Small manufacturers who assemble connectors, pumps, switches and the like want to automate picking, inserting and packing on a table. They buy through dealers, who build the cell and look after it. They need a table-mounted four-axis SCARA robot arm: two joints swing the tool over the table, and the tool lifts and turns.

It works indoors, in dry, fairly clean air at 5 to 40 °C, over two shifts. The controller, with 200 V servo drives and a 24 V supply, stands in a separate cabinet. A load must not sink when the drives are off, yet an operator must be able to move it by hand. The arm must know its position at switch-on without a homing run. Dealers must be able to exchange the wiring as a unit, with hand tools.

The maker has machining, sheet metal, painting, assembly and test shops, and regular suppliers of castings, forgings, extrusions, plastic and rubber mouldings, springs, gears, electronics and motion components.

| Need | Target or limit |
|---|---|
| Reach | 600 mm |
| Work area | radius 180 to 600 mm, ±120° from straight ahead |
| Lift | 200 mm, at 1 m/s; tool end down to 50 mm above the table or lower |
| Payload | 6 kg, inertia 0.05 kg m² about the tool axis |
| Press force | 100 N |
| 90° swing, arm stretched, 6 kg | 0.6 s |
| Half turn of the load | 0.5 s |
| Repeatability in the plane | ±0.02 mm |
| Height above table | 1,000 mm |
| Mass | 20 kg |
| Protection | IP20 |
| End stops | ISO 10218-1 |
| Table | four M8 threads, 200 × 216 mm |
| Tool end | 20 h7, hollow, with a flat |
| Services at the arm | two 6 mm and one 4 mm air lines, 15 signal wires |
| Volume | 600 a year |

# The design

## What the moves demand

The stretched swing with 6 kg sizes the shoulder. I estimate the outer arm at 10.2 kg, centred about 465 mm from the shoulder. The inertia is 6 × 0.6² + 10.2 × 0.465² = 4.4 kg m², or about 5 with the inner arm, shaft and rotor. A 90° swing in 0.6 s needs 4 × 1.57 / 0.6² = 17.5 rad/s², so 88 N m, and peaks at 300°/s.

The payload and a 0.8 kg shaft weigh 67 N. Starting upward at 10 m/s² doubles that to 135 N. The half turn needs 0.05 × 50 = 2.5 N m.

With the elbow at 90°, the 100 N press force twists the inner arm with 100 × 0.275 = 27.5 N m.

## Where to lift, and how to reach the elbow

| Choice | Taken | Alternative, and why it loses |
|---|---|---|
| Lift | only the tool shaft moves | Lifting both arms from the base moves about 20.5 kg: 20.5 × 19.8 = 406 N instead of 135 N |
| Elbow motor | on the elbow axis | A belt from the base adds stretch between encoder and tool. The motor's 1.1 kg at 325 mm adds only 0.12 kg m² |
| Large reducers | strain wave | A planetary with 3 arcmin of play moves the tool 0.5 mm at 600 mm |
| Cables | overhead conduit | A 27 mm harness through both joints needs hollow reducers and offset motors. The arch stands about 890 mm high with the arm forward |

Links of 325 and 275 mm give the reach. With ±150° at the elbow, the tool comes in to 163 mm. The shoulder turns ±132°.

## Two nuts on one shaft

A hollow 20 mm ball screw spline does both tool motions. Turning the screw nut lifts the shaft; turning the spline nut rotates it and also screws it up or down. The controller therefore drives both nuts for a pure roll. Both need brakes, since 67 N on a 20 mm lead turns the shaft with 0.21 N m.

The spline nut sits low in the outer frame, close to the load. Even so, at the bottom of its stroke the shaft hangs 292 mm below it. Taken at the tool end, the 99 N centrifugal load of the fast swing would bend it by about 0.65 mm, against 0.02 mm when raised; a load centred lower bends it more. Fast swings are made with the tool up.

The collars have 210 mm between their urethane buffers. The 200 mm stroke ends 5 mm short of each.

## Torque and force, axis by axis

| Axis | Needed | Drive | Available, rated / peak |
|---|---|---|---|
| Shoulder | 88 N m | 400 W, size 25 reducer, 80:1 | 75 / 178 N m |
| Elbow, held straight in that swing | about 32 N m | 400 W, size 20 reducer, 50:1 | 44 / 73 N m |
| Lift | 135 N plus spinning up the nut | 200 W, belt 1.5:1 | 250 / 750 N |
| Roll | 2.5 N m | 100 W, gearhead 10:1, belt 1.5:1 | 4 / 12 N m |

The elbow's reducer, used at the shoulder, would peak at 73 N m, below the 88 needed. Repeated swings need a pause of about 0.23 s to stay within 75 N m on average: (88/75)² × 0.6 = 0.83 s.

At 1 m/s the screw nut turns at 3,000 rpm and its motor at 4,500, below its 6,000 limit. The roll belt is 15 mm wide because it pulls up to 12 / 0.0286 = 420 N; the lift belt is 9 mm.

Each reducer's crossed roller bearing carries its arm. At rest, the stretched arm and load give the shoulder about 92 N m of overturning moment. Sixteen M4 screws on 77 mm share it at 4 × 92 / (16 × 0.077) = 300 N for the worst screw.

## A closed arm and a deep frame

The inner arm is a 126 × 50 mm closed box with walls of about 4 mm. An open channel of that size and wall would have roughly one three-hundredth of its torsional stiffness. The core stands on two prints, which leave 40 mm holes in the underside.

The outer frame is a tray. A solid web, 22 mm deep and 86 mm wide, ties the elbow hub to the wall under the drive bracket. The bracket steps up to carry the roll drive, the lift motor and the screw nut.

## Pieces and processes

At 600 a year, patterns and simple plastic moulds are justified; die-casting tools are not.

| Pieces | Material | Process and what it asks |
|---|---|---|
| Base, inner arm, outer frame, drive bracket | A356 | sand cast, then milled; draft, coves, cores that can be supported |
| Shoulder plate, motor flange, nose boss, buffer seat | 6061-T6 | turned and drilled; round forms |
| Nut pulleys | 6061-T6 | turned, grooves milled, hard anodised |
| Cover, nose | ABS | injection moulded; 3 mm walls, draft |
| Panels, plug plate, cable bracket, user plug bracket, cap, belt guide | 5052-H32 | laser cut, some bent |
| Motor plates | S235 | laser cut and bent, zinc plated |
| Stop pins | 42CrMo4 | turned from tempered bar |
| Wave spacers | C45 | turned, keyway broached |
| Stop collars | stainless 303 | turned and slit |
| Posts | 6061-T6 | sawn bar, faced and tapped; a flat milled on the panel's posts |
| Battery and brake boards | FR4 | etched and assembled |

Motors, reducers, gearhead, screw spline, belts, motor pulleys, conduit and connectors are bought.

## Wiring meant to come out in one piece

The harness plugs into eight of the ten keyed sockets on a plate behind the rear panel. Its plugs pass the conduit fittings' 33 mm bore. Soldered to the arm's user socket, it could not come out whole, so its user wires end in a keyed plug there too. The socket for that plug sits on a bracket on a panel post, and a short tail joins it to the user socket. The harness carries the leads of three motors, user wires, earth and 24 V; three air tubes share the conduit. The shoulder motor's leads stay in the base. A battery board keeps the absolute encoders counting while the cabinet is off.

## Building and servicing it

1. Build the shoulder drive, plate and reducer as a unit, lower it into the base and fit the inner arm.
2. Fit the elbow reducer and motor to the outer frame. The oval cam goes in from below, through the reducer's toothed end.
3. Build the quill, drives and belts in the bracket and lower it onto the frame. Run the shaft up and down before tightening the screw nut, so that it finds the spline nut's axis.
4. Join the arms, then fit user panel, harness, cover, conduit and rear panel.

Changing the elbow motor means lifting off the outer arm. Changing a belt means lifting the bracket.

## Check against the brief

| Target | Verdict |
|---|---|
| Reach, work area | met: 600 mm, inward to 163 mm, ±132° |
| Lift | met: 200 mm, 1.1 m/s, tool end down to 43 mm |
| Payload, 90° swing, half turn | to be tested: torque and force suffice by calculation, with the tool raised in fast swings and the pause above |
| Press force | met: 250 N rated. Tool deflection of about 0.2 mm is an estimate, to be tested |
| Repeatability | to be tested |
| Height | to be tested: about 890 mm with the arm forward; the arch rises to an estimated 950 mm as the arm swings back |
| Mass | missed: about 23 kg estimated. With cast walls already down to about 4 mm, I see no cheap way to save 3 kg: can the buyer accept 23 kg? |
| IP20 | missed: a 12.5 mm ball must not enter, but the nose's neck leaves (52 − 20) / 2 = 16 mm round the shaft, and all its 52 mm when the tool is down and the shaft's upper end lies below the rim. It needs a hood over the shaft's whole stroke, clear of the conduit, with holes under 12.5 mm for lines to the tool |
| Two shifts at 5 to 40 °C | to be tested; the life of reducers, screw and belts has first to be worked out |
| ISO 10218-1 stops | not met as it stands: sleeves take an overrun, but a full-speed runaway bends the stems, and holding it is unproved. Pins and bosses of both joints must be sized anew to stop the arm at full speed with 6 kg, and tested so; thicker pins may cost some of the spare swing |
| Load held, moved by hand | held: met, by two brakes. The load asks 0.21 / 1.5 = 0.14 N m of the lift motor's and 0.21 / 15 = 0.014 N m of the roll motor's; such brakes hold about the motor's rated torque, 0.64 and 0.32 N m. By hand: a button releases both, given 24 V; the effort is to be tested. The load must be supported, as it can then fall. Whenever the drives are off, contacts in the cabinet that close without power put resistors across the lift and roll motors' windings, to let the load sink only slowly; the resistors' size has still to be worked out against the effort by hand |
| No homing | met while the backup cell lasts and stays plugged in: a lithium AA cell of about 2,400 mAh gives 2,400 / 0.2 = 12,000 h with the cabinet off; after a wiring exchange the axes are set anew |
| Wiring exchange | to be tried: the harness unplugs at the base, at the drives and under the user panel; its earth leads are screwed on, and come off with hand tools |
| Table, tool end, services | met: four M8 bolts at 200 × 216 mm; 20 h7 with a 14 mm bore and a flat; two 6 mm and one 4 mm air lines, 15 wires |
| Volume | met by the chosen processes: 600 a year is about 12 sets a week, which one sand pattern for each casting moulds in a day |

One further limit: folded right back, the shaft reaches the rear of the base. The controller must keep it out of that zone.

I have yet to work the new stops and the neck's hood into the model below, and to size the damping resistors in the cabinet. I won't release the arm until all three are in and tested, the life of the drives has been worked out, a harness has been exchanged on trial, and either the buyer has accepted its mass or it is down to 20 kg.

design.py (build123d, millimetres) builds the pieces and their assembly, and ends with product, the parts list, where each made piece names the folder of its shop programs. Its other words: bodies: what moves as one, the first standing still; joins: how the copies of a body hold; joints: a tree, each at 0 in the pose drawn; stops: copies that meet at the end of a range; couples: gears, screws, belts and cables; cables: drawn only; order: each copy with the way it comes from, and how far; show: about six seconds of the product at work; stands: false if it is held, hung or bolted down; mounted: what a wall, door or bench holds; hosted: borne by the machine named in part_of; slings: cloth or cord fast to two bodies; part_of: the larger machine; in_place: wound, tied or threaded where it sits; carries: the load of its use; yearly: how many are made in a year; spec: the ratings, loads, sizes and flows of such a product; drives: what moves each axis; tools: tool points with their payload; unit: two parts of one bought reducer or screw. Part 1 of 4:

FILE: design.py
"""Four-axis SCARA arm: 600 mm reach, 200 mm lift, 6 kg payload."""
import functools
import math

from build123d import *


INNER_LINK, OUTER_LINK = 325, 275
SHOULDER_RANGE, ELBOW_RANGE, ROLL_RANGE = 132, 150, 360
SHOULDER_POSE, ELBOW_POSE = -27.5, 74.5
INNER_Z, OUTER_Z = 277, 356  # undersides of the two arms, above the sole
FIT, LEAD_IN = 0.04, 0.5  # play of a pilot, taken off the shaft; chamfer at its mouth
PITCH = {3: 0.5, 4: 0.7, 5: 0.8, 6: 1, 8: 1.25, 10: 1.5, 12: 1.75}
CLEAR = {3: 3.4, 4: 4.5, 5: 5.5, 6: 6.6, 8: 9}
CBORE = {3: (6.5, 3.3), 4: (8, 4.5), 5: (10, 5.5), 6: (11, 6.5), 8: (14, 8.5)}
COUNTERSINK = {3: 6.72, 4: 8.96}  # ISO 10642
LOCK_WASHER = {4: (4.3, 7, 0.5), 5: (5.3, 9, 0.6)}  # bore, outside and thickness, under screws with a short grip
SPRING_WASHER = (4.3, 9, 0.5)  # DIN 137, under the screws that bear on ABS, which creeps
CAST_WALL, RIB_T, DRAFT, COVE = 4, 3.4, 1.5, 2.5
THREAD_L = dict(plate=12, flange=11.5, motor=10, cap=8, nut=10.5, boss=8, bracket=12, post=12, shaft=16)  # by what is screwed on

# Base, from its sole
BASE_H, BASE_R, BASE_HALF, BASE_REAR = 254, 85, 75, 201
BAND_R, BAND_H = 89, 25
FOOT_FRONT, FOOT_REAR, FOOT_HALF, FOOT_T, FOOT_CORNER, FOOT_COVE, FOOT_EDGE = -62, 195, 123, 14, 18, 8, 2.5
FOOT_BOLTS = [(x, y) for x in (-46, 154) for y in (-108, 108)]
FOOT_SEAT_D, FOOT_SEAT_Z, FOOT_WASHER_T, FOOT_BOLT_L = 22, 11.5, 4, 25
TABLE_Z = FOOT_BOLT_L - FOOT_WASHER_T - FOOT_SEAT_Z  # the table's top, which the sole stands on; the foot bolts reach so far into it
FOOT_DOWELS, FOOT_DOWEL_D = [(123, -108), (123, 108)], 6  # H7
BASE_BORE, BASE_FLANGE_T, DECK_T, DECK_FROM = 130, 13, 6, 95
SILL_T, SILL_W, REAR_T = 6, 14, 9
WINDOW_HALF, WINDOW_Z = 61, (22, 234)
BASE_GLAND, GLAND_THREAD = (165, 0), 40
EARTH_STUD, TIE_SCREWS = (175, -52), [(152, -53), (152, 53)]

# Stops, 1.5 degrees past each end: at the shoulder two sleeved steel pins meet, at the elbow one meets a screw's head.
# The urethane takes an overrun; in a runaway at full speed the stems bend too, and are then renewed.
STOP_ORBIT, STOP_ANGLE, ELBOW_STOP_ORBIT, ELBOW_STOP_ANGLE = 101, 35, 74, 14.5
STOP_D, SLEEVE_H, SLEEVE_STRETCH, SHOULDER_STOP_FOOT, ELBOW_PIN_FOOT = 20, 17, 0.4, 3, 10
STOP_STEM, STOP_M, STOP_THREAD, STOP_SINK, STOP_PLAY = 12, 12, 18, 5, 0.1  # the foot is sunk in its casting, which takes the shear
STOP_BOSS_D, STOP_BOSS_H, STOP_KEY, STOP_KEY_DEPTH = 28, 24, 6, 6
STOP_NECK, STOP_GROOVE = (9.6, 2.65), (10.5, 5)  # root and width; root and distance from the tip
ELBOW_STOP_M, ELBOW_STOP_PAD = 10, (18, 1)

# Clocking: a diamond pin in each flange of shoulder and elbow. Mastering: with the arm stretched forward, a 5 mm pin drops through each joint;
# a fork on two pins under the frame squares the shaft's flat, and a gauge block between nose boss and collar sets the lift.
RING_DOWEL_D, RING_DOWEL_L, ZERO_PIN_D, ZERO_PIN_DEPTH = 3, 10, 5, 8  # H7
DIAMOND_LAND, DIAMOND_RELIEF = 0.25, 30  # beside a pilot or a round dowel, a diamond pin only clocks: its lands, in diameters, and the slope of its flanks
SHOULDER_ZERO_R, ELBOW_ZERO_R, ROLL_ZERO = 60, 55, [(170, -54), (170, 54)]

# Rear panel, across and up from the sole; cable bracket under the deck
REAR_PANEL_T, REAR_PANEL_W, REAR_PANEL_Z = 1.9, 146, (10, 246)
REAR_SCREWS = [(y, z) for y in (-67, 67) for z in (30, 128, 226)]
REAR_AIR_6, REAR_AIR_4 = [(-49, 201), (-49, 165)], (-31, 184)
POWER_SOCKET, SIGNAL_SOCKET, REAR_DSUB, SOCKET_THREAD = (37, 55), (-8, 55), (25, 190), 32
DSUB_CUT, DSUB_PITCH, DSUB_SLOT, DSUB_FLANGE_T = (28.8, 11.4), 33.3, 3.2, 0.8  # DA-15, mounted from the front
REAR_EARTH, EARTH_STUD_D = (30, 88), 4
BATTERY_BOARD, BATTERY_BOARD_AT, BATTERY_PLUGS = (80, 56), (12, 128), [(x, 20) for x in (-21, -7, 7, 21)]
CELL_Y, CELL_PEG, CELL_PEG_D = -10, (23.25, 6), 2.64  # AA cell holder
BOARD_T, BOARD_EDGE, STANDOFF_H, STANDOFF_D, CLINCH_D = 1.6, 4.5, 10, 4.2, 5.4
SHEET_T, SHEET_R = 3.04, 3.2
TIE_X, TIE_BAR, TIE_ARM, TIE_TONGUE = 134, 14, 14, (36, 80)
TIE_SLOT, TIE_DROPS, TIE_BAND, BUNDLE_R = (8, 3.5), (50, 68), (3.6, 1.2), 13.5
TIE_SLOTS = [(y, z) for y in (-10, 10) for z in TIE_DROPS]

# Plug plate behind the rear panel, where the harness is plugged in; each connector passes the conduit's fittings
PLUG_PLATE, PLUG_PLATE_Z, SPACER_L, SPACER_AT = (114, 56), 56, 60, [(y, z) for y in (-52, 52) for z in (34, 78)]
MOTOR_LINK = dict(size=(11, 11), at=[(y, z) for z in (66, 46) for y in (38, 20)])  # shoulder, elbow, lift, roll
ENCODER_LINK = dict(size=(15, 11), at=[(y, z) for z in (66, 46) for y in (0, -20)])
SUPPLY_LINK, USER_LINK = dict(size=(7, 19), at=[(-39, 41)]), dict(size=(9, 26), at=[(-39, 67)])
LINKS, LINK_PLAY, LINK_BACK, LINK_FRONT, LINK_PLUG_L = (MOTOR_LINK, ENCODER_LINK, SUPPLY_LINK, USER_LINK), 0.3, 12, 10, 12

# Strain wave reducers, hat type with crossed roller bearing; z runs from the circular spline's face
SIZE_25 = dict(inner=85, outer=110, length=37, teeth=14, wave=61, m=4, inner_pcd=77, outer_pcd=102, seals=(66, 88))
SIZE_20 = dict(inner=70, outer=90, length=33.5, teeth=12, wave=49, m=3, inner_pcd=62, outer_pcd=84, seals=(53, 72))
INNER_SCREWS, OUTER_SCREWS, SEAL_CORD, SEAL_DEPTH, SEAL_WIDTH = 16, 12, 1.5, 1.15, 2.1
WAVE_Z, WAVE_WEB, WAVE_HUB_D, WAVE_HUB_FROM = 2, 6, 24, 17  # the hub begins so far from the motor's face
WAVE_HOLE_D, WAVE_HOLE_IN = 3, 8  # two holes in the cam's web, so far inside its rim, for a pin spanner or a puller
OLDHAM_D, OLDHAM_T, OLDHAM_KEY, OLDHAM_FLOAT, OLDHAM_END_PLAY = 34, 3.5, (6, 2), 0.3, 0.2  # the cam floats so far each way on its hub, and under its retaining ring

# Servo motors and gearhead; z runs from the mounting face along the shaft
FRAME_60 = dict(side=60, pilot=50, pcd=70, m=5, flange=8, shaft=14, reach=30, key=5, brake=30, encoder=24)
FRAME_40 = dict(side=40, pilot=30, pcd=46, m=4, flange=5, shaft=8, reach=25, key=3, brake=26, encoder=20)
GEARHEAD = dict(side=42, pilot=35, pcd=50, m=4, shaft=12, reach=26, key=4, length=50)
MAIN_BODY, LIFT_BODY, ROLL_BODY, PILOT_H = 68, 50, 48, 3
SHOULDER_Z, SHOULDER_STEP = 4, 3  # a shaft's shoulder: its place
END_WASHER, END_GAP = (5.5, 18, 2), 0.5  # ISO 7094; an M5 screw in the shaft's end draws it on the hub, and the hub on the shoulder
KEYWAY = {14: 9.3, 12: 7.8, 8: 5.4}  # DIN 6885, from the axis
PLUG = (14, 12, 14)
FLANGE_D, FLANGE_T, FLANGE_PCD, SPIGOT_D, SPIGOT_H = 110, 10, 98, 64, 7
SPIGOT_GROOVE = (61.7, 2, 2.4)  # root, width and height above the face, for an O-ring 61 x 1.5

# Shoulder plate, from the top of the base
PLATE_T, PLATE_PCD, PLATE_SCREWS = 20, 162, 8
PLATE_SPIGOT_H, PLATE_RECESS_D, PLATE_RECESS_Z, PLATE_SEAT_Z = 5, 116, 4, 17
PLATE_PLAY, PLATE_DOWEL_ANGLES = 0.15, (45, 180)  # the spigot guides the plate in, a dowel locates it and a diamond pin clocks it

# Inner arm, from its underside
ARM_H, ARM_R1, ARM_R2, ARM_HALF, ARM_BLEND, ARM_LIP, ARM_EDGE = 50, 72, 66, 63, 50, 2, 2.5
CROWN_HALF, CROWN_H, CROWN_BLEND = 50, 3, 20  # the raised middle of the top, between two ledges
CAP_D, CAP_GAP, CAP_PCD, CAP_ANGLES = 134, 0.3, 124, [a + b for a in range(0, 360, 90) for b in (30, 60)]
ARM_SEAT_Z = BASE_H + PLATE_SEAT_Z + SIZE_25["length"] - INNER_Z
ARM_PARTING, ARM_ROOM_D, ARM_PILOT_H, ARM_GREASE = 44, 130, 3, (82, 42)
CAP_RELIEF_D, PORT_Z = 78, (38, 46.2)  # the shoulder's M6 grease port, under the cap
ELBOW_WELL_D, ELBOW_SCREW_FACE, ELBOW_HUB_Z, ELBOW_SEAT_Z = 76, (71, 2), 37, 47.5
CORE_FROM, CORE_HOLES, CORE_HOLE_D = 52, [(150, 0), (240, 0)], 40  # the core stands on two prints, which leave holes in the underside
BOSS_D, ELBOW_BOSS_D, ELBOW_BOSS_Z = 18, 22, 31

# Outer arm, from the underside of its frame
FRAME_GAP, FRAME_DECK, FRAME_RIM, HUB_D, HUB_Z, PAD_Z = 5.5, 4, 19, 98, 20, 32
WEB_Z, WEB_HALF, CHEEK_FROM, CHEEK_Z = 22, 43, 24, 30  # a deep web and two cheeks tie the elbow's hub to the wall under the drive bracket
MOTOR_SEAT_D, FOOT_PAD_Z, EARTH_SEAT = 92, 12, (11, 1.5)
RIM_LEAN, HEM_PAD_ANGLES, HEM_PAD_Z, FRAME_EARTH = 0.5, (-135, -30, 30, 135), 10, (48, 31)
FRAME_SEAT_Z = ELBOW_SEAT_Z + SIZE_20["length"] + INNER_Z - OUTER_Z
NOSE_HUB_D, FRAME_VENTS = 89, [(x, s * y) for x, y in ((20, 68), (210, 25)) for s in (-1, 1)]
NUT_D, NUT_FLANGE_D, NUT_FLANGE_T, NUT_PCD, NUT_CORE_D, NUT_LIP, NUT_PILOT = 56, 72, 7, 64, 46, 3, 24
SPLINE_NUT, SCREW_NUT = dict(length=63, pcd=36), dict(length=48, pcd=31)
NUT_SCREWS, PULLEY_SCREWS = 6, 4
BOSS_STEP_D, BOSS_STEP_H, BOSS_H, BOSS_CONE, BOSS_PCD, BOSS_CLOCK = 98, 27, 55, (60, 52, 47), 80, 25
BOSS_PILOT_H, BOSS_ROOM, BOSS_WELL, BOSS_HOLE, BOSS_MOUTH = 1.5, (70, 23), (44, 42), 22, 46
BRACKET_REAR, BRACKET_SHOULDER, BRACKET_HALF, BRACKET_NOSE_R, BRACKET_CORNER = 62, 215, 52, 43, 12
ROLL_DECK, LIFT_DECK, TOWER, BRACKET_DECK_T, TOWER_T = 70, 106, 133, 6, 16
TOWER_SEAT_D = NUT_D + 0.4  # the screw nut finds the spline nut's axis before its screws are tightened
LIFT_STEP_X, TOWER_X = 149, 235
BRACKET_SCREWS = [(x, s * y) for x, y in ((78, 54), (250, 49)) for s in (-1, 1)]
BRACKET_DOWELS, DOWEL_D, DOWEL_L, DOWEL_DEPTH, LUG_D, LUG_H = [(170, -54), (170, 54)], 5, 16, 10, 16, 20
ROLL_WINDOW, LIFT_WINDOW, WINDOW_CORNER = (56, 50), (64, 60), 7
BELT_WINDOW, BELT_WINDOW_AT = (54, 52), (210, 68)  # in both sides, over the middle of both belts' spans
FRONT_WINDOW, FRONT_WINDOW_Z = (40, 52), 68  # before both nuts' pulleys, to guide the roll belt on
MOTOR_PLATE_T, MOTOR_PLATE_R, SLOT_L, TAB_W, TAB_H, TAB_GAP, TAB_SCREW_Z, TENSION_L = 4.76, 5, 11, 20, 28, 7, -15, 20
ROLL_PLATE, LIFT_PLATE = dict(size=(50, 84), slots=(16, 34)), dict(size=(66, 90), slots=(19, 37.5))

# HTD 5M belts and pulleys; a tooth or groove is its radius, its height and the radius at its root or mouth
BELT_PITCH, CORD_RISE, BELT_BACK, TOOTH, GROOVE = 5, 0.57, 1.6, (1.49, 2.06, 0.43), (1.6, 2.2, 0.45)
ROLL_BELT = dict(length=500, width=15, z=46.5, big=36, small=24)
LIFT_BELT = dict(length=295, width=9, z=82.5, big=30, small=20)
PULLEY_FLANGE_T, PULLEY_RIM, PULLEY_HUB_D, PULLEY_BORE, BELT_PLAY, GUIDE_T = 1.5, 3, 26, 21, 1.5, 1.9

# Ball screw spline and its collars
SHAFT_D, SHAFT_BORE, SHAFT_L, SHAFT_Z, LEAD = 20, 14, 487, -182, 20  # tool end 20 h7
COLLAR_D, COLLAR_T, COLLAR_Z = 44, 12, (41, 474)
COLLAR_SLIT, COLLAR_SCREW_X, COLLAR_SEAT_Y = 1.6, 15.5, 6
CLIP_T, CLIP_GROOVE, COLLAR_RECESS = 1.2, (19, 1.3), (29, 2.5)  # DIN 471, 20: each collar backs on a circlip, which lies in its recess
BUFFER, BUFFER_SINK = (24, 40, 8), 2  # bore, outside and height of the urethane rings that the collars land on
BUFFER_SEAT_T, BUFFER_SEAT_D, BUFFER_SEAT_ROOM = 4, 55, (48, 4)  # it bridges the turning screw nut

# Cover and nose; rows are height, rear, front, half width and the place of the widest line
COVER_WALL, COVER_EDGE = 3, 7
HEM_Z, HEM_SLOPE, SKIRT_H, SKIRT_STEP = -14, 0.045, 42, 2.5
SKIRT = (-86, 351, 91, 72)
COVER_ROWS = [(70, -81, 346, 85, 70), (105, -79, 344, 82, 67), (140, -77, 338, 78, 63), (175, -75, 324, 74, 57), (210, -73, 307, 68, 50), (245, -71, 288, 60, 43)]
COVER_TOP = COVER_ROWS[-1][0] + COVER_EDGE
ROOF_X, ROOF_ANGLE, ROOF_FLAT, ROOF_EDGE, ROOF_END = 174, 26, 70, 3, (360, 130)
SEAM = [(179, 216), (193, 188), (246, 155), (298, 132), (360, 113)]
NECK_TOP, NECK_STEP, NECK_R, NECK_TOP_R, NECK_BORE = 246, 231, 33, 30.5, 52
NECK_FLARE = (35, 192, 44, 163)  # radius and height of its waist, and of its foot under the roof
COVER_WINDOW = (-25, 158, 34.5)
COVER_SCREWS = [(x, y) for x in (12, 120) for y in (-40, 40)]
NOSE_SCREWS = [(38, -33), (38, 33)]  # down the roof's slope, and across
LAP, LAP_PLAY = 4, 0.2  # along the seam the cover's inner half runs on under the nose's outer half
TIP_X, TIP_Z, TIP_BOSS_D, TIP_PILOT = 325, 148, 6, (2.35, 2.1, 11)  # a screw from inside holds the nose's tip on a hollow post of the cover
TIP_LUG_W, TIP_LUG_Z, TIP_POST_D, TIP_POST_BORE = 16, 127, 10.5, 6.5

# User panel under the cover's window
PANEL_Z, PANEL_HALF, PANEL_LEG_X, PANEL_LEG_HALF, PANEL_FOOT_X, PANEL_TONGUE = COVER_TOP - COVER_WALL, 47, -59, 22, -72, (47, 40)
PANEL_WAIST, PANEL_FOOT_SCREWS = (-45, -15, 150, 165), [(-66.5, -11), (-66.5, 11)]
POST_AT, POST_D, POST_FLAT = [(138, -40), (138, 40)], 12.7, 5  # the flat's distance from the axis
USER_BRACKET, USER_BRACKET_Z, USER_BRACKET_SCREWS, ARM_LINK_DROP = (28, 21, 32), 176, [(0, -9), (0, 9)], -13  # reach, tab and height; on a post's flat, for the harness's user plug
TIE_POST_Z, TIE_POST_HOLE, PANEL_EARTH_Z = 226, (4.5, 5.5), 110  # on the panel's leg; the hole's size and its distance from the tip
ARM_GLAND, ARM_AIR_6, ARM_AIR_4, LAMP_AT = (12, 0), [(130, -19), (130, 19)], (110, 0), (76, -13)
BUTTON_AT, ARM_DSUB, LAMP_THREAD, BUTTON_THREAD = (66, 21), (149, 0), 22, 16
BRAKE_BOARD, BRAKE_BOARD_Z = (60, 36), 160
BRAKE_PLUGS, PLUG_H = dict(supply=(9, 12), lift=(-12, 12), roll=(-3, 12), button=(-8, -12), lamp=(9, -12)), 7
AIR_6, AIR_4 = dict(tube=6, thread=14, body=17, height=22, plug=47), dict(tube=4, thread=12, body=14, height=18, plug=39)

# Conduit: its arch, along the line from the base's fitting to the arm's, and above the sole
CONDUIT_D, CONDUIT_ROOT, CONDUIT_BORE, CONDUIT_PITCH = 50, 44, 42, 7
GLAND_D, GLAND_H, GLAND_SEAT, GLAND_BORE = 66, 40, 14, 33
ARCH = [(-2, 350), (-10, 465), (-3, 576), (23, 675), (72, 761), (164, 837), (262, 861), (363, 836), (430, 779), (472, 700)]

STAND, HANG = (Align.CENTER, Align.CENTER, Align.MIN), (Align.CENTER, Align.CENTER, Align.MAX)
FLIP = Rot(180, 0, 0)
SOLE = Pos(0, 0, TABLE_Z)
INNER = SOLE * Location((0, 0, INNER_Z), (0, 0, 180 + SHOULDER_POSE))
OUTER = INNER * Location((INNER_LINK, 0, OUTER_Z - INNER_Z), (0, 0, ELBOW_POSE))
NOSE = (OUTER_LINK, 0)
ROOF = Location((ROOF_X, 0, COVER_TOP), (0, ROOF_ANGLE, 0))


def polar(r, angle, centre=(0, 0)):
    return centre[0] + r * math.cos(math.radians(angle)), centre[1] + r * math.sin(math.radians(angle))


def ring(count, pcd, start=0, centre=(0, 0)):
    return [polar(pcd / 2, start + k * 360 / count, centre) for k in range(count)]


def corners(half_x, half_y, centre=(0, 0)):
    return [(centre[0] + i * half_x, centre[1] + j * half_y) for i in (-1, 1) for j in (-1, 1)]


def board_holes(size, centre=(0, 0)):
    return corners(size[0] / 2 - BOARD_EDGE, size[1] / 2 - BOARD_EDGE, centre)


def dsub_holes(centre):
    return [(centre[0], centre[1] + s * DSUB_PITCH / 2) for s in (-1, 1)]


def pitch_radius(teeth):
    return teeth * BELT_PITCH / (2 * math.pi)


def centres(belt):
    """The distance of the two pulleys at which the belt is taut."""
    big, small = pitch_radius(belt["big"]), pitch_radius(belt["small"])
    free = belt["length"] - math.pi * (big + small)
    return (free + math.sqrt(free ** 2 - 8 * (big - small) ** 2)) / 4


ROLL_X, LIFT_X = OUTER_LINK - centres(ROLL_BELT), OUTER_LINK - centres(LIFT_BELT)
SHOULDER_STOPS = [polar(STOP_ORBIT, s * STOP_ANGLE) for s in (-1, 1)]
ELBOW_STOPS = [polar(ELBOW_STOP_ORBIT, 180 + s * ELBOW_STOP_ANGLE, (INNER_LINK, 0)) for s in (-1, 1)]
PLATE_HOLES, FLANGE_HOLES = ring(PLATE_SCREWS, PLATE_PCD, 22.5), ring(4, FLANGE_PCD, 45)
CAP_HOLES, BOSS_HOLES = [polar(CAP_PCD / 2, a) for a in CAP_ANGLES], ring(3, BOSS_PCD, BOSS_CLOCK)
ROLL_SLOTS, LIFT_SLOTS = corners(*ROLL_PLATE["slots"], (ROLL_X, 0)), corners(*LIFT_PLATE["slots"], (LIFT_X, 0))
SHOULDER_REACH = PLATE_SEAT_Z + WAVE_Z - PLATE_RECESS_Z + FLANGE_T  # from the motor's face to the wave generator
ELBOW_REACH = HUB_Z - (FRAME_SEAT_Z - SIZE_20["length"] + SIZE_20["teeth"])
SPLINE_TOP, SCREW_TOP = PAD_Z + NUT_FLANGE_T + NUT_LIP, TOWER + NUT_FLANGE_T + NUT_LIP
SCREW_END = SCREW_TOP - SCREW_NUT["length"]
BUFFER_Z = TOWER + NUT_FLANGE_T + BUFFER_SEAT_ROOM[1] + BUFFER_SEAT_T
LIFT_UP, LIFT_DOWN = -BOSS_H - SHAFT_Z - COLLAR_Z[0] - COLLAR_T, SHAFT_Z + COLLAR_Z[1] - BUFFER_Z - BUFFER[2]
CLIP_Z = (COLLAR_Z[0] + COLLAR_RECESS[1] - CLIP_T, COLLAR_Z[1] + COLLAR_T - COLLAR_RECESS[1])
PLATE_DOWELS, FLANGE_DOWEL = [polar(PLATE_PCD / 2, a) for a in PLATE_DOWEL_ANGLES], polar(FLANGE_PCD / 2, 90)


def over(points, z):
    return [Location((x, y, z)) for x, y in points]


def under(points, z):
    return [Location((x, y, z)) * FLIP for x, y in points]


def radial(r, angle, z):
    return Rot(0, 0, angle) * Location((r, 0, z), (0, 90, 0))


def sink(places, d, depth):
    with Locations(*places):
        Cylinder(d / 2, depth, align=HANG, mode=Mode.SUBTRACT)


def tap(places, m, depth):
    """Threads at their major diameter, the core hole three pitches deeper."""
    sink(places, m, depth)
    sink(places, m - PITCH[m], depth + 3 * PITCH[m])


def counterbore(places, m, depth):
    sink(places, CLEAR[m], depth)
    sink(places, *CBORE[m])


def countersink(places, m, depth):
    sink(places, CLEAR[m], depth)
    with Locations(*places):
        Cone(0, COUNTERSINK[m] / 2, COUNTERSINK[m] / 2, align=HANG, mode=Mode.SUBTRACT)


def dsub_cutout(centre):
    with BuildSketch() as cutout:
        with Locations(centre):
            RectangleRounded(*DSUB_CUT[::-1], 2)
            SlotCenterToCenter(DSUB_PITCH, DSUB_SLOT, rotation=90)
    return cutout.sketch


def seat(places, d, depth):
    """A pilot bore with its lead-in."""
    sink(places, d, depth)
    with Locations(*places):
        Cone(d / 2, d / 2 + LEAD_IN, LEAD_IN, align=HANG, mode=Mode.SUBTRACT)


def stop_seats(places, depth):
    """A stop's thread, and the counterbore of its foot."""
    sink(places, STOP_M, depth)
    sink(places, STOP_D, STOP_SINK)


def eased(points):
    """An outline's corners, each cut back by its third number if it has one."""
    out = []
    for before, p, after in zip([points[-1], *points], points, [*points[1:], points[0]]):
        for other in (before, after) if len(p) == 3 else ():
            f = p[2] / math.dist(p[:2], other[:2])
            out.append((p[0] + (other[0] - p[0]) * f, p[1] + (other[1] - p[1]) * f))
        out += [p] if len(p) == 2 else []
    return out


def profile(points, plane=Plane.XZ):
    with BuildSketch(plane) as sketch:
        with BuildLine():
            Polyline(*eased(points), close=True)
        make_face()
    return sketch.sketch


def turned(points):
    revolve(profile(points), Axis.Z)


def narrowing(plan, z0, z1, draft, edge=0):
    """A plan, drafted from its full size at z0 toward z1, where its edge may be rounded."""
    with BuildPart() as prism:
        extrude(plan, abs(z1 - z0), dir=(0, 0, 1), taper=draft)
        if edge:
            fillet(prism.edges().group_by(Axis.Z)[-1], edge)
    return prism.part.moved(Pos(0, 0, z0)) if z1 > z0 else prism.part.mirror(Plane.XY.offset(z0 / 2))


def flank(root, height, draft):
    """Half the section of a boss or rib: drafted, with a cove where it leaves the wall."""
    up, toe = math.copysign(1, height), root + COVE + 0.2
    with BuildSketch() as section:
        Polygon((0, -up), (toe, -up), (toe, 0), (root, 0), (root - abs(height) * math.tan(math.radians(draft)), height), (0, height), align=None)
        fillet(section.vertices().sort_by_distance((root, 0, 0))[0], COVE)
    return section.sketch


def bosses(points, d, z, height):
    """Cast bosses on a wall at z."""
    for point in points:
        revolve(Plane((*point, z), x_dir=(1, 0, 0), z_dir=(0, -1, 0)) * flank(d / 2, height, DRAFT), Axis((*point, 0), (0, 0, 1)))


def rib(a, b, z, height):
    """A cast rib from a to b, on a wall at z."""
    way, half = Vector(b[0] - a[0], b[1] - a[1]), flank(RIB_T / 2 + abs(height) * math.tan(math.radians(1)), height, 1)
    with BuildSketch(Plane((*a, z), x_dir=Vector(0, 0, 1).cross(way), z_dir=way)) as section:
        add(half)
        mirror(about=Plane.YZ)
    extrude(section.sketch, way.length, dir=way.normalized())


# ---------------------------------------------------------------- base

def base_plan(inset, rear, z):
    with BuildSketch(Plane.XY.offset(z)) as plan:
        Circle(BASE_R - inset)
        Rectangle(rear, 2 * (BASE_HALF - inset), align=(Align.MIN, Align.CENTER))
        fillet(plan.vertices().group_by(Axis.X)[-2], 25 + inset)
        if inset:
            fillet(plan.vertices().group_by(Axis.X)[-1], 3)
    return plan.sketch


def base_body(stock=0):
    """The casting's outside; it parts along y = 0. With stock, top, sole and rear face stand out for machining."""
    lean = math.tan(math.radians(1.2))
    with BuildSketch(Plane.YZ.offset(FOOT_FRONT - 5)) as flanges:
        with BuildLine():
            Polyline((0, FOOT_T + FOOT_COVE), (0, -stock), (FOOT_HALF, -stock), (FOOT_HALF, FOOT_T - 1), (BASE_HALF + FOOT_COVE, FOOT_T))
            RadiusArc((BASE_HALF + FOOT_COVE, FOOT_T), (BASE_HALF - 0.2, FOOT_T + FOOT_COVE), FOOT_COVE + 1)
            Line((BASE_HALF - 0.2, FOOT_T + FOOT_COVE), (0, FOOT_T + FOOT_COVE))
        make_face()
        mirror(about=Plane.YZ)
    with BuildSketch(Plane.XY.offset(-stock)) as foot:
        ends = [(FOOT_FRONT, -FOOT_HALF), (FOOT_REAR, -FOOT_HALF), (FOOT_REAR + FOOT_HALF * lean, 0), (FOOT_REAR, FOOT_HALF), (FOOT_FRONT, FOOT_HALF), (FOOT_FRONT - FOOT_HALF * lean, 0)]
        Polygon(*ends, align=None)
        fillet([v for v in foot.vertices() if abs(v.Y) > 1], FOOT_CORNER)
    with BuildPart() as body:
        extrude(flanges.sketch, FOOT_REAR - FOOT_FRONT + 10, dir=(1, 0, 0))
        extrude(foot.sketch, FOOT_T + FOOT_COVE + stock, mode=Mode.INTERSECT)
        tops = [e for face in body.faces() if 0.3 < face.normal_at().Z < 0.99999 for e in face.edges()]
        fillet([e for e in tops if tops.count(e) == 1 and e.center().Z < FOOT_T + FOOT_COVE - 0.1], FOOT_EDGE)
        extrude(base_plan(0, BASE_REAR + stock, -stock), BASE_H + 2 * stock)
        turned([(0, -stock), (BAND_R, -stock), (BAND_R, FOOT_T), (BASE_R - 1, FOOT_T + FOOT_COVE), (0, FOOT_T + FOOT_COVE)])
        turned([(0, BASE_H - BAND_H - 4), (BASE_R - 1, BASE_H - BAND_H - 4), (BAND_R, BASE_H - BAND_H), (BAND_R, BASE_H + stock), (0, BASE_H + stock)])
    return body.part


def base_room(stock=0):
    """The hollow, open at the sole, the rear window and the shoulder's bore"""
    r, roof, deck = BASE_R - CAST_WALL, BASE_H - BASE_FLANGE_T, BASE_H - DECK_T
    with BuildSketch(Plane.YZ.offset(BASE_REAR - REAR_T - 1)) as window:
        with Locations((0, sum(WINDOW_Z) / 2)):
            RectangleRounded(2 * WINDOW_HALF, WINDOW_Z[1] - WINDOW_Z[0], 8)
    with BuildPart() as room:
        extrude(profile([(0, SILL_T), (BASE_REAR - REAR_T, SILL_T), (BASE_REAR - REAR_T, deck), (DECK_FROM + 14, deck), (DECK_FROM, roof), (0, roof)]), BASE_HALF - CAST_WALL, both=True)
        fillet([e for e in room.edges() if e.center().X > 0], COVE)
        turned([(0, SILL_T), (r, SILL_T, 3), (r, roof - 18), (BASE_BORE / 2 + 1, roof), (BASE_BORE / 2 - stock, roof), (BASE_BORE / 2 - stock, BASE_H + 10), (0, BASE_H + 10)])
        extrude(base_plan(SILL_W, BASE_REAR - SILL_W, -10), SILL_T + 11)
        extrude(window.sketch, REAR_T + 11, dir=(1, 0, 0))
        with Locations(*over(SHOULDER_STOPS, BASE_H - STOP_BOSS_H)):
            Cone(STOP_BOSS_D / 2, STOP_BOSS_D / 2 + 2, STOP_BOSS_H, align=STAND, mode=Mode.SUBTRACT)
    return room.part


REAR = Plane((BASE_REAR, 0, 0), x_dir=(0, 1, 0), z_dir=(1, 0, 0)).location


def make_base():
    with BuildPart() as base:
        add(base_body())
        add(base_room(), mode=Mode.SUBTRACT)
        seat(over([(0, 0)], BASE_H), BASE_BORE, 1)
        tap(over(PLATE_HOLES, BASE_H), 5, THREAD_L["plate"])
        sink(over(PLATE_DOWELS, BASE_H), DOWEL_D, DOWEL_DEPTH)
        stop_seats(over(SHOULDER_STOPS, BASE_H), STOP_BOSS_H)
        sink(over([BASE_GLAND], BASE_H), GLAND_THREAD + 0.5, DECK_T)
        sink(over([EARTH_STUD], BASE_H), CLEAR[5], DECK_T)
        countersink(over(TIE_SCREWS, BASE_H), 4, DECK_T)
        sink([REAR * p for p in over(REAR_SCREWS, 0)], 4, REAR_T)
        sink(over(FOOT_BOLTS, FOOT_SEAT_Z + 10), FOOT_SEAT_D, 10)
        sink(over(FOOT_BOLTS, FOOT_T), CLEAR[8], FOOT_T)
        sink(over(FOOT_DOWELS, FOOT_T), FOOT_DOWEL_D, FOOT_T)
    return base.part


def rear_panel_holes():
    return [(REAR_SCREWS + SPACER_AT, CLEAR[4]), (REAR_AIR_6, AIR_6["thread"] + 0.3), ([REAR_AIR_4], AIR_4["thread"] + 0.3), ([POWER_SOCKET, SIGNAL_SOCKET], SOCKET_THREAD + 0.3),
            ([REAR_EARTH], EARTH_STUD_D), (board_holes(BATTERY_BOARD, BATTERY_BOARD_AT), STANDOFF_D)]


def make_rear_panel():
    with BuildPart() as panel:
        with BuildSketch():
            with Locations((0, sum(REAR_PANEL_Z) / 2)):
                RectangleRounded(REAR_PANEL_W, REAR_PANEL_Z[1] - REAR_PANEL_Z[0], 4)
            add(dsub_cutout(REAR_DSUB), mode=Mode.SUBTRACT)
        extrude(amount=REAR_PANEL_T)
        for points, d in rear_panel_holes():
            sink(over(points, REAR_PANEL_T), d, REAR_PANEL_T)
    return panel.part


def make_plug_plate():
    with BuildPart() as plate:
        with BuildSketch():
            with Locations((0, PLUG_PLATE_Z)):
                RectangleRounded(*PLUG_PLATE, 4)
            for link in LINKS:
                with Locations(*link["at"]):
                    Rectangle(*(side + LINK_PLAY for side in link["size"]), mode=Mode.SUBTRACT)
        extrude(amount=REAR_PANEL_T)
        sink(over(SPACER_AT, REAR_PANEL_T), CLEAR[4], REAR_PANEL_T)
    return plate.part


def bent(points, radius, thickness):
    """A strip's section in XZ: the line of its middle, with bends of that inner radius."""
    with BuildSketch(Plane.XZ) as section:
        with BuildLine():
            middle = FilletPolyline(*points, radius=radius + thickness / 2)
            sides = [middle.wire().offset_2d(thickness / 2, side=side, closed=False) for side in (Side.LEFT, Side.RIGHT)]
    ends = [Edge.make_line(p, min((sides[1] @ 0, sides[1] @ 1), key=lambda q: (q - p).length)) for p in (sides[0] @ 0, sides[0] @ 1)]
    return Plane.XZ * Face(Wire([*sides[0].edges(), *sides[1].edges(), *ends]))


def tie_outline():
    """The cable bracket's fork: a bar, and an arm to each screw."""
    back, front, (x, y) = TIE_X - TIE_BAR - 9, TIE_X - 9, TIE_SCREWS[1]
    half = [(back, y + TIE_ARM / 2), (x + TIE_ARM / 2, y + TIE_ARM / 2), (x + TIE_ARM / 2, y - TIE_ARM / 2), (front, y - TIE_ARM / 2)]
    return half + [(u, -v) for u, v in half[::-1]]


def make_cable_bracket():
    with BuildPart() as bracket:
        extrude(profile(tie_outline(), Plane.XY), SHEET_T, dir=(0, 0, -1))
        extrude(bent([(TIE_X - 12, -SHEET_T / 2), (TIE_X - SHEET_T / 2, -SHEET_T / 2), (TIE_X - SHEET_T / 2, -TIE_TONGUE[1])], SHEET_R, SHEET_T), TIE_TONGUE[0] / 2, both=True)
        sink(over(TIE_SCREWS, 0), CLINCH_D, SHEET_T)
        with BuildSketch(Plane.YZ.offset(TIE_X)):
            with Locations(*[(y, -z) for y, z in TIE_SLOTS]):
                SlotOverall(*TIE_SLOT, rotation=90)
        extrude(amount=-SHEET_T, mode=Mode.SUBTRACT)
    return bracket.part


def make_board(size, pegs=()):
    with BuildPart() as board:
        with BuildSketch():
            Rectangle(*size)
        extrude(amount=BOARD_T)
        sink(over(board_holes(size), BOARD_T), 3.2, BOARD_T)
        if pegs:
            sink(over(pegs, BOARD_T), CELL_PEG_D, BOARD_T)
    return board.part


def make_battery_board():
    return make_board(BATTERY_BOARD, [(-s * CELL_PEG[0], CELL_Y + s * CELL_PEG[1]) for s in (-1, 1)])


def make_brake_board():
    return make_board(BRAKE_BOARD)


# ---------------------------------------------------------------- shoulder and elbow

def shoulder_plate_profile():
    spigot, pilot, c = (BASE_BORE - PLATE_PLAY) / 2, SIZE_25["inner"] / 2, LEAD_IN
    return [(SPIGOT_D / 2, PLATE_RECESS_Z, 1), (PLATE_RECESS_D / 2, PLATE_RECESS_Z), (PLATE_RECESS_D / 2, -PLATE_SPIGOT_H, c), (spigot, -PLATE_SPIGOT_H, c), (spigot, 0),
            (BAND_R, 0, c), (BAND_R, PLATE_T, 1.5), (pilot, PLATE_T, c), (pilot, PLATE_SEAT_Z), (SPIGOT_D / 2, PLATE_SEAT_Z, c)]


def make_shoulder_plate():
    with BuildPart() as plate:
        turned(shoulder_plate_profile())
        counterbore(over(PLATE_HOLES, PLATE_T), 5, PLATE_T)
        counterbore(under(reducer_holes(SIZE_25, "inner"), PLATE_RECESS_Z), 4, PLATE_SEAT_Z - PLATE_RECESS_Z)
        tap(under(FLANGE_HOLES, PLATE_RECESS_Z), 4, THREAD_L["flange"])
        sink(under(PLATE_DOWELS, 0), DOWEL_D, DOWEL_DEPTH)
        sink(under([FLANGE_DOWEL], PLATE_RECESS_Z) + over([reducer_dowel(SIZE_25, "inner")], PLATE_SEAT_Z), RING_DOWEL_D, RING_DOWEL_L / 2)
        sink(over([(SHOULDER_ZERO_R, 0)], PLATE_T), ZERO_PIN_D, ZERO_PIN_DEPTH)
    return plate.part


def motor_flange_profile():
    bore, spigot, c = FRAME_60["pilot"] / 2, (SPIGOT_D - FIT) / 2, LEAD_IN
    return [(bore + SEAL_WIDTH, 0), (FLANGE_D / 2, 0, c), (FLANGE_D / 2, FLANGE_T, c), (spigot, FLANGE_T), (spigot, FLANGE_T + SPIGOT_H, c), (bore, FLANGE_T + SPIGOT_H, c),
            (bore, SEAL_DEPTH, 0.3), (bore + SEAL_WIDTH, SEAL_DEPTH)]


def make_motor_flange():
    root, width, z = SPIGOT_GROOVE
    with BuildPart() as flange:
        turned(motor_flange_profile())
        revolve(profile([(root / 2, FLANGE_T + z), (SPIGOT_D, FLANGE_T + z), (SPIGOT_D, FLANGE_T + z + width), (root / 2, FLANGE_T + z + width)]), Axis.Z, mode=Mode.SUBTRACT)
        sink(over(ring(4, FRAME_60["pcd"], 45), FLANGE_T), 5, FLANGE_T)
        sink(over(FLANGE_HOLES, FLANGE_T), CLEAR[4], FLANGE_T)
        sink(over([(FLANGE_PCD / 2, 0)], FLANGE_T), RING_DOWEL_D, FLANGE_T)
    return flange.part


def keyway(unit, z0, z1):
    with Locations((0, 0, z0)):
        Box(KEYWAY[unit["shaft"]], unit["key"], z1 - z0, align=(Align.MIN, Align.CENTER, Align.MIN), mode=Mode.SUBTRACT)


def wave_spacer_profile():
    bore, r = FRAME_60["shaft"] / 2, WAVE_HUB_D / 2
    return [(bore, SHOULDER_Z, LEAD_IN), (r, SHOULDER_Z, LEAD_IN), (r, WAVE_HUB_FROM, LEAD_IN), (bore, WAVE_HUB_FROM, LEAD_IN)]


def make_wave_spacer():
    """Between the motor shaft's shoulder and the wave generator's hub: it sets the cam's depth in the flexspline."""
    with BuildPart() as spacer:
        turned(wave_spacer_profile())
        keyway(FRAME_60, SHOULDER_Z, WAVE_HUB_FROM)
    return spacer.part


def stop_profile(foot):
    """Thread, foot and stem; z = 0 is the face of the casting that it is screwed into."""
    r, stem, top, seat_z, (neck, width) = (STOP_D - STOP_PLAY) / 2, STOP_STEM / 2, foot + SLEEVE_H, -STOP_SINK, STOP_NECK
    return [(0, top), (stem, top, 1), (stem, foot, 0.8), (r, foot, LEAD_IN), (r, seat_z, LEAD_IN), (neck / 2, seat_z), (neck / 2, seat_z - width), (STOP_M / 2, seat_z - width),
            (STOP_M / 2, seat_z - STOP_THREAD, 1.2), (0, seat_z - STOP_THREAD)]


def stop_groove_z(foot):
    return foot + SLEEVE_H - STOP_GROOVE[1] - STOP_NECK[1]


def make_stop(foot):
    """A hexagon key tightens it. The stretched sleeve sinks into the stem's groove, which keeps it on."""
    root, z = STOP_GROOVE[0] / 2, stop_groove_z(foot)
    with BuildPart() as stop:
        turned(stop_profile(foot))
        revolve(profile([(root, z), (STOP_D, z), (STOP_D, z + STOP_NECK[1]), (root, z + STOP_NECK[1])]), Axis.Z, mode=Mode.SUBTRACT)
        sink(over([(0, 0)], foot + SLEEVE_H), STOP_KEY + 0.1, STOP_KEY_DEPTH + 1)
        hex_socket(STOP_KEY, foot + SLEEVE_H, STOP_KEY_DEPTH)
    return stop.part


def make_shoulder_stop():
    return make_stop(SHOULDER_STOP_FOOT)


def make_elbow_pin():
    return make_stop(ELBOW_PIN_FOOT)


# ---------------------------------------------------------------- inner arm

def arm_plan(half, blend, inset=0):
    """A beam of that half width, blended into the two round ends."""
    with BuildSketch() as plan:
        Circle(ARM_R1 - inset)
        with Locations((INNER_LINK, 0)):
            Circle(ARM_R2 - inset)
        Rectangle(INNER_LINK, 2 * (half - inset), align=(Align.MIN, Align.CENTER))
        fillet([v for v in plan.vertices() if abs(abs(v.Y) - half + inset) < 0.01], blend + inset)
    return plan.sketch


def inner_arm_room():
    """The closed box's hollow: along the beam, round the striker's post, and round the tube that joins both skins at the elbow."""
    w, top, hub = CAST_WALL, ARM_H - CAST_WALL, ARM_ROOM_D / 2 + CAST_WALL
    start, end = STOP_ORBIT + STOP_BOSS_D / 2 + w, INNER_LINK - ELBOW_WELL_D / 2 - 3 * w
    with BuildSketch(Plane.XY.offset(w)) as plan:
        add(arm_plan(ARM_HALF, ARM_BLEND, w + 0.5))
        Circle(hub, mode=Mode.SUBTRACT)
        Rectangle(2 * CORE_FROM, 2 * ARM_R1, mode=Mode.SUBTRACT)
        fillet(plan.vertices().group_by(Axis.X)[0], 4)
        for x, d in ((STOP_ORBIT, STOP_BOSS_D), (INNER_LINK, ELBOW_WELL_D + 2 * w + 1)):
            with Locations((x, 0)):
                Circle(d / 2, mode=Mode.SUBTRACT)
    with BuildSketch() as crown:
        with Locations(((start + end) / 2, 0)):
            RectangleRounded(end - start, 2 * (CROWN_HALF - w), 10)
    with BuildPart() as room:
        extrude(plan.sketch, top - CROWN_H - w)
        fillet(room.edges().group_by(Axis.Z)[0] + room.edges().group_by(Axis.Z)[-1], COVE)
        add(narrowing(crown.sketch, top - 2 * CROWN_H, top, 10, COVE))
        with BuildPart(mode=Mode.SUBTRACT):
            bosses(ELBOW_STOPS, ELBOW_BOSS_D, top, ELBOW_BOSS_Z - top)
        with Locations(*CORE_HOLES):
            Cylinder(CORE_HOLE_D / 2, w + 1, align=STAND)
    return room.part


def inner_arm_body(stock=0):
    """The outside, with the wells of both hubs; it parts under its ledges. With stock, the lip and the elbow stops' pads stand out for machining."""
    web, bottom, well, hub = ARM_SEAT_Z - ARM_PILOT_H, -ARM_LIP - stock, ELBOW_WELL_D / 2 + 1, ELBOW_HUB_Z - ELBOW_SCREW_FACE[1]
    beam, room, grease, top = arm_plan(ARM_HALF, ARM_BLEND), ARM_ROOM_D / 2, ARM_GREASE[0] / 2, ARM_GREASE[1]
    lip = ARM_R1 - ARM_PARTING * math.tan(math.radians(1))
    with BuildPart() as arm:
        add(narrowing(beam, ARM_PARTING, 0, 1))
        add(narrowing(beam, ARM_PARTING, ARM_H - CROWN_H, 1, ARM_EDGE))
        add(narrowing(arm_plan(CROWN_HALF, CROWN_BLEND), ARM_PARTING, ARM_H, 1, ARM_EDGE))
        Cone(lip + bottom * math.tan(math.radians(1)), lip, -bottom, align=HANG)
        revolve(profile([(0, bottom), (room, bottom), (room - 1, web, 3), (grease, web), (grease - 1, top, 3), (0, top)]), Axis.Z, mode=Mode.SUBTRACT)
        bosses([(0, 0)], BOSS_D, top, PORT_Z[0] - top)
        revolve(profile([(0, PORT_Z[1]), (CAP_RELIEF_D / 2 - 4, PORT_Z[1]), (CAP_RELIEF_D / 2, ARM_H), (0, ARM_H)]), Axis.Z, mode=Mode.SUBTRACT)
        revolve(Pos(INNER_LINK, 0) * profile([(0, 0), (well, 0), (well - 0.8, hub, 2), (0, hub)]), Axis((INNER_LINK, 0, 0), (0, 0, 1)), mode=Mode.SUBTRACT)
        with Locations(*over(ELBOW_STOPS, ARM_H)):
            Cone(ELBOW_STOP_PAD[0] / 2 + 0.5, ELBOW_STOP_PAD[0] / 2, ELBOW_STOP_PAD[1] + stock, align=STAND)
    return arm.part


def make_inner_arm():
    elbow, recess = (INNER_LINK, 0), ARM_H - SHEET_T
    with BuildPart() as arm:
        add(inner_arm_body())
        add(inner_arm_room(), mode=Mode.SUBTRACT)
        seat(under([(0, 0)], ARM_SEAT_Z - ARM_PILOT_H), SIZE_25["outer"], ARM_PILOT_H)
        sink(over([(0, 0)], ARM_H), CAP_D, SHEET_T)
        counterbore(over(reducer_holes(SIZE_25, "outer"), recess), 4, recess - ARM_SEAT_Z)
        tap(over(CAP_HOLES, recess), 3, THREAD_L["cap"])
        seat(over([elbow], ARM_H), SIZE_20["inner"], ARM_H - ELBOW_SEAT_Z)
        sink(under([elbow], ELBOW_HUB_Z - ELBOW_SCREW_FACE[1]), *ELBOW_SCREW_FACE)
        sink(over(reducer_holes(SIZE_20, "inner", elbow), ARM_H), CLEAR[3], ARM_H - ELBOW_HUB_Z)
        sink(over([reducer_dowel(SIZE_25, "outer")], recess), RING_DOWEL_D, recess - ARM_SEAT_Z)
        sink(over([reducer_dowel(SIZE_20, "inner", elbow)], ELBOW_SEAT_Z), RING_DOWEL_D, RING_DOWEL_L / 2)
        sink(over([(-SHOULDER_ZERO_R, 0)], recess), ZERO_PIN_D, recess - ARM_SEAT_Z + 2 * ARM_PILOT_H)
        sink(over([(INNER_LINK + ELBOW_ZERO_R, 0)], ARM_H), ZERO_PIN_D, ARM_H)
        sink(over([(0, 0)], PORT_Z[1]), 6, PORT_Z[1] - PORT_Z[0])
        sink(under(ELBOW_STOPS, ELBOW_BOSS_Z), ELBOW_STOP_M, ARM_H + ELBOW_STOP_PAD[1] - ELBOW_BOSS_Z)
        tap(under([(STOP_ORBIT, 0)], 0), STOP_M, STOP_BOSS_H + 2)
        stop_seats(under([(STOP_ORBIT, 0)], 0), STOP_BOSS_H)
    return arm.part


def make_shoulder_cap():
    with BuildPart() as cap:
        Cylinder(CAP_D / 2 - CAP_GAP, SHEET_T, align=STAND)
        with Locations(*over(CAP_HOLES, SHEET_T)):
            CounterSinkHole(CLEAR[3] / 2, COUNTERSINK[3] / 2, counter_sink_angle=90)
    return cap.part


# ---------------------------------------------------------------- outer arm

def boat(angle, rear, front, half, widest, inset):
    """A point of the outer arm's outline, which is fuller behind its widest line than before it; angle 0 is the tail."""
    c, s = -math.cos(math.radians(angle)), -math.sin(math.radians(angle))
    reach, n = (front - inset - widest, 2.25) if c > 0 else (widest - rear - inset, 2.45)
    r = (abs(c) ** n + abs(s) ** n) ** (-1 / n)
    return widest + reach * r * c, (half - inset) * r * s


def cover_plan(z, rear, front, half, widest, inset=0.0, slope=0.0):
    """That outline at one height."""
    points = [Vector(x, y, z + slope * x) for x, y in (boat(angle, rear, front, half, widest, inset) for angle in range(0, 360, 15))]
    return Face(Wire([Edge.make_spline(points, periodic=True, parameters=list(range(25)))]))


def hem_pad(angle):
    """A rubber pad's place on the frame's rim, where it steadies the cover's skirt; z points into the rim."""
    before, at, after = (Vector(*boat(angle + k, *SKIRT, FRAME_GAP + RIM_LEAN * HEM_PAD_Z / FRAME_RIM), HEM_PAD_Z) for k in (-1, 0, 1))
    return Plane(at, z_dir=Vector(0, 0, 1).cross((after - before).normalized()) - Vector(0, 0, RIM_LEAN / FRAME_RIM)).location


def bracket_plan(inset, z):
    half = [(BRACKET_REAR + inset, BRACKET_HALF - inset), (BRACKET_SHOULDER, BRACKET_HALF - inset)]
    r, (x, y) = BRACKET_NOSE_R - inset, half[1]
    angle = math.degrees(math.atan2(y, x - OUTER_LINK) - math.acos(r / math.dist(half[1], NOSE)))
    half.append(polar(r, angle, NOSE))
    with BuildSketch(Plane.XY.offset(z)) as plan:
        with BuildLine():
            outline = Polyline(*half[::-1], *[(u, -v) for u, v in half])
            ThreePointArc(outline @ 1, (OUTER_LINK + r, 0), outline @ 0)
        make_face()
        fillet(plan.vertices().group_by(Axis.X)[0], BRACKET_CORNER - inset)
        fillet([v for v in plan.vertices() if abs(v.X - BRACKET_SHOULDER) < 0.01], 60 - inset)
    return plan.sketch

def outer_frame_casting(stock=0):
    """A tray with a rim, the elbow's hub, the spline nut's hub and a wall under the drive bracket. With stock, the upper faces stand out for machining."""
    root, top, gap, lean = FRAME_DECK - 1, PAD_Z + stock, FRAME_GAP, stock * math.tan(math.radians(1.2))
    with BuildPart() as tray:
        loft([cover_plan(FRAME_DECK, *SKIRT, gap + CAST_WALL + 0.7), cover_plan(FRAME_RIM + 1, *SKIRT, gap + CAST_WALL + 0.2)])
        fillet(tray.edges().group_by(Axis.Z)[0], COVE)
    with BuildSketch() as bay:
        add(bracket_plan(CAST_WALL + 0.4 - lean, 0))
        with Locations(NOSE):
            Circle(NOSE_HUB_D / 2 - lean, mode=Mode.SUBTRACT)
        fillet(bay.vertices().group_by(Axis.X)[-1], 4)
    with BuildPart() as frame:
        loft([cover_plan(0, *SKIRT, gap), cover_plan(FRAME_RIM, *SKIRT, gap + RIM_LEAN)])
        add(tray.part, mode=Mode.SUBTRACT)
        add(narrowing(bracket_plan(-1, 0), root, top, 1.2))
        with BuildSketch(Plane.XY.offset(root)) as hub:
            Circle(HUB_D / 2)
            Rectangle(BRACKET_REAR + 4, 2 * WEB_HALF, align=(Align.MIN, Align.CENTER))
            fillet([v for v in hub.vertices() if 0 < v.X < HUB_D / 2], 6)
        extrude(amount=WEB_Z - root, taper=DRAFT)
        with BuildSketch(Plane.XY.offset(root)):
            with Locations(((PANEL_FOOT_X - HUB_D / 4) / 2, 0)):
                RectangleRounded(-PANEL_FOOT_X - HUB_D / 4 - 1, 2 * PANEL_LEG_HALF - 6, 4)
        extrude(amount=FOOT_PAD_Z + stock - root, taper=DRAFT)
        for y in (-WEB_HALF, WEB_HALF):
            rib((CHEEK_FROM, y), (BRACKET_REAR + 3, y), FRAME_DECK, CHEEK_Z - FRAME_DECK)
        bosses([NOSE], NOSE_HUB_D + 2, FRAME_DECK, top - FRAME_DECK)
        add(narrowing(bay.sketch, top, FRAME_DECK, 1.2, COVE), mode=Mode.SUBTRACT)
        bosses(BRACKET_SCREWS + BRACKET_DOWELS, BOSS_D + 1, FRAME_DECK, top - FRAME_DECK)
        bosses([(ELBOW_STOP_ORBIT, 0)], STOP_BOSS_D, FRAME_DECK, STOP_BOSS_H - FRAME_DECK)
        for (x, y), rim in zip(BRACKET_SCREWS[:2] + BRACKET_DOWELS, (83, 83, 78.5, 78.5)):
            rib((x, y), (x, math.copysign(rim, y)), FRAME_DECK, FRAME_RIM - 2 - FRAME_DECK)
    return frame.part


def make_outer_frame():
    with BuildPart() as frame:
        add(outer_frame_casting())
        seat(under([(0, 0)], 0), SIZE_20["outer"], FRAME_SEAT_Z)
        sink(over([(0, 0)], WEB_Z), MOTOR_SEAT_D, WEB_Z - HUB_Z)
        seat(over([(0, 0)], HUB_Z - SEAL_DEPTH), FRAME_60["pilot"], HUB_Z - SEAL_DEPTH)
        sink(over([(0, 0)], HUB_Z), FRAME_60["pilot"] + 2 * SEAL_WIDTH, SEAL_DEPTH)
        tap(over(ring(4, FRAME_60["pcd"], 45), HUB_Z), 5, THREAD_L["motor"])
        counterbore(over(reducer_holes(SIZE_20, "outer"), HUB_Z), 3, HUB_Z)
        sink(under([reducer_dowel(SIZE_20, "outer")], FRAME_SEAT_Z), RING_DOWEL_D, RING_DOWEL_L / 2)
        sink(under([(ELBOW_ZERO_R, 0), *ROLL_ZERO], 0), ZERO_PIN_D, ZERO_PIN_DEPTH)
        sink(over(PANEL_FOOT_SCREWS, FOOT_PAD_Z), 4, FOOT_PAD_Z)
        tap(over([FRAME_EARTH], WEB_Z), 4, THREAD_L["flange"] + EARTH_SEAT[1])
        sink(over([FRAME_EARTH], WEB_Z), *EARTH_SEAT)
        stop_seats(under([(ELBOW_STOP_ORBIT, 0)], 0), STOP_BOSS_H)
        sink(over(FRAME_VENTS, FRAME_DECK), CLEAR[6], FRAME_DECK)
        seat(over([NOSE], PAD_Z), NUT_D, PAD_Z)
        tap(over(ring(NUT_SCREWS, NUT_PCD, 0, NOSE), PAD_Z), 4, THREAD_L["nut"])
        seat(under([NOSE], 0), BOSS_STEP_D, BOSS_PILOT_H)
        tap(under(ring(3, BOSS_PCD, BOSS_CLOCK, NOSE), BOSS_PILOT_H), 4, THREAD_L["boss"])
        counterbore(under(BRACKET_SCREWS, 0), 6, PAD_Z)
        sink(over(BRACKET_DOWELS, PAD_Z), DOWEL_D, DOWEL_DEPTH)
    return frame.part


def stairs(inset, stock):
    """What lies above the bracket's three decks, seen from the side."""
    lean = math.tan(math.radians(2))
    roll, lift, tower = (z + stock - (t if inset else 0) for z, t in ((ROLL_DECK, BRACKET_DECK_T), (LIFT_DECK, BRACKET_DECK_T), (TOWER, TOWER_T)))
    return profile([(0, roll), (LIFT_STEP_X + inset, roll), (LIFT_STEP_X + inset + (lift - roll) * lean, lift), (TOWER_X + inset, lift),
                    (TOWER_X + inset + (tower - lift) * lean, tower), (2 * OUTER_LINK, tower), (2 * OUTER_LINK, 2 * TOWER), (0, 2 * TOWER)])


def drive_bracket_body(stock=0):
    """Three steps: the roll drive's deck, the lift motor's deck and the screw nut's tower."""
    foot, lean = PAD_Z - stock, math.tan(math.radians(DRAFT))
    with BuildPart() as body:
        extrude(bracket_plan(-stock * lean, foot), TOWER + 5 - foot, taper=DRAFT)
        extrude(stairs(0, stock), 2 * BRACKET_HALF, both=True, mode=Mode.SUBTRACT)
    return body.part


def drive_bracket_lugs(stock=0):
    lean = math.tan(math.radians(DRAFT))
    with BuildPart() as lugs:
        with Locations(*over(BRACKET_SCREWS + BRACKET_DOWELS, PAD_Z - stock)):
            Cone(LUG_D / 2 + stock * lean, LUG_D / 2 - LUG_H * lean, LUG_H + stock, align=STAND)
    return lugs.part


def drive_bracket_room(stock=0):
    foot = PAD_Z - stock
    with BuildPart() as room:
        extrude(bracket_plan(CAST_WALL - stock * math.tan(math.radians(DRAFT)), foot), TOWER - foot, taper=DRAFT)
        extrude(stairs(CAST_WALL, 0), 2 * BRACKET_HALF, both=True, mode=Mode.SUBTRACT)
        fillet([e for face in room.faces().filter_by(Plane.XY) if face.center().Z > PAD_Z for e in face.edges()], COVE)
        add(drive_bracket_lugs(stock), mode=Mode.SUBTRACT)
    return room.part


def belt_windows():
    with BuildPart() as windows:
        with BuildSketch(Plane.XZ):
            with Locations(BELT_WINDOW_AT):
                RectangleRounded(*BELT_WINDOW, WINDOW_CORNER)
        extrude(amount=BRACKET_HALF + 1, both=True)
        with BuildSketch(Plane.YZ.offset(OUTER_LINK)):
            with Locations((0, FRONT_WINDOW_Z)):
                RectangleRounded(*FRONT_WINDOW, WINDOW_CORNER)
        extrude(amount=BRACKET_NOSE_R + 1)
    return windows.part


def make_drive_bracket():
    with BuildPart() as bracket:
        add(drive_bracket_body())
        add(drive_bracket_lugs())
        add(drive_bracket_room(), mode=Mode.SUBTRACT)
        add(belt_windows(), mode=Mode.SUBTRACT)
        for x, z, size in ((ROLL_X, ROLL_DECK, ROLL_WINDOW), (LIFT_X, LIFT_DECK, LIFT_WINDOW)):
            with BuildSketch(Plane.XY.offset(z)):
                with Locations((x, 0)):
                    RectangleRounded(*size, WINDOW_CORNER)
            extrude(amount=-BRACKET_DECK_T, mode=Mode.SUBTRACT)
        sink(over(ROLL_SLOTS, ROLL_DECK) + over(LIFT_SLOTS, LIFT_DECK), 4, BRACKET_DECK_T)
        sink(over(POST_AT, ROLL_DECK), CLEAR[4], BRACKET_DECK_T)
        seat(over([NOSE], TOWER), TOWER_SEAT_D, TOWER_T)
        tap(over(ring(NUT_SCREWS, NUT_PCD, 0, NOSE), TOWER), 4, THREAD_L["nut"])
        tap(under(BRACKET_SCREWS, PAD_Z), 6, THREAD_L["bracket"])
        sink(under(BRACKET_DOWELS, PAD_Z), DOWEL_D, DOWEL_DEPTH)
    return bracket.part


def tab_x(wall_x, motor_x):
    """The inner face of a motor plate's tab, behind the wall that its tension screw bears on."""
    return wall_x - TAB_GAP - motor_x


def make_motor_plate(plate, unit, tab, hole):
    t = MOTOR_PLATE_T
    with BuildPart() as motor_plate:
        with BuildSketch():
            RectangleRounded(*plate["size"], 4)
            with Locations(*corners(*plate["slots"])):
                SlotOverall(SLOT_L, CLEAR[4] + 0.5, mode=Mode.SUBTRACT)
        extrude(amount=t)
        extrude(bent([(0, t / 2), (tab - t / 2, t / 2), (tab - t / 2, t - TAB_H)], MOTOR_PLATE_R, t), TAB_W / 2, both=True)
        sink(over([(0, 0)], t), unit["pilot"] + 0.2, t)
        sink(over(ring(4, unit["pcd"], 45), t), hole, t)
        sink([Location((tab, 0, TAB_SCREW_Z), (0, 90, 0))], 4, t)
    return motor_plate.part
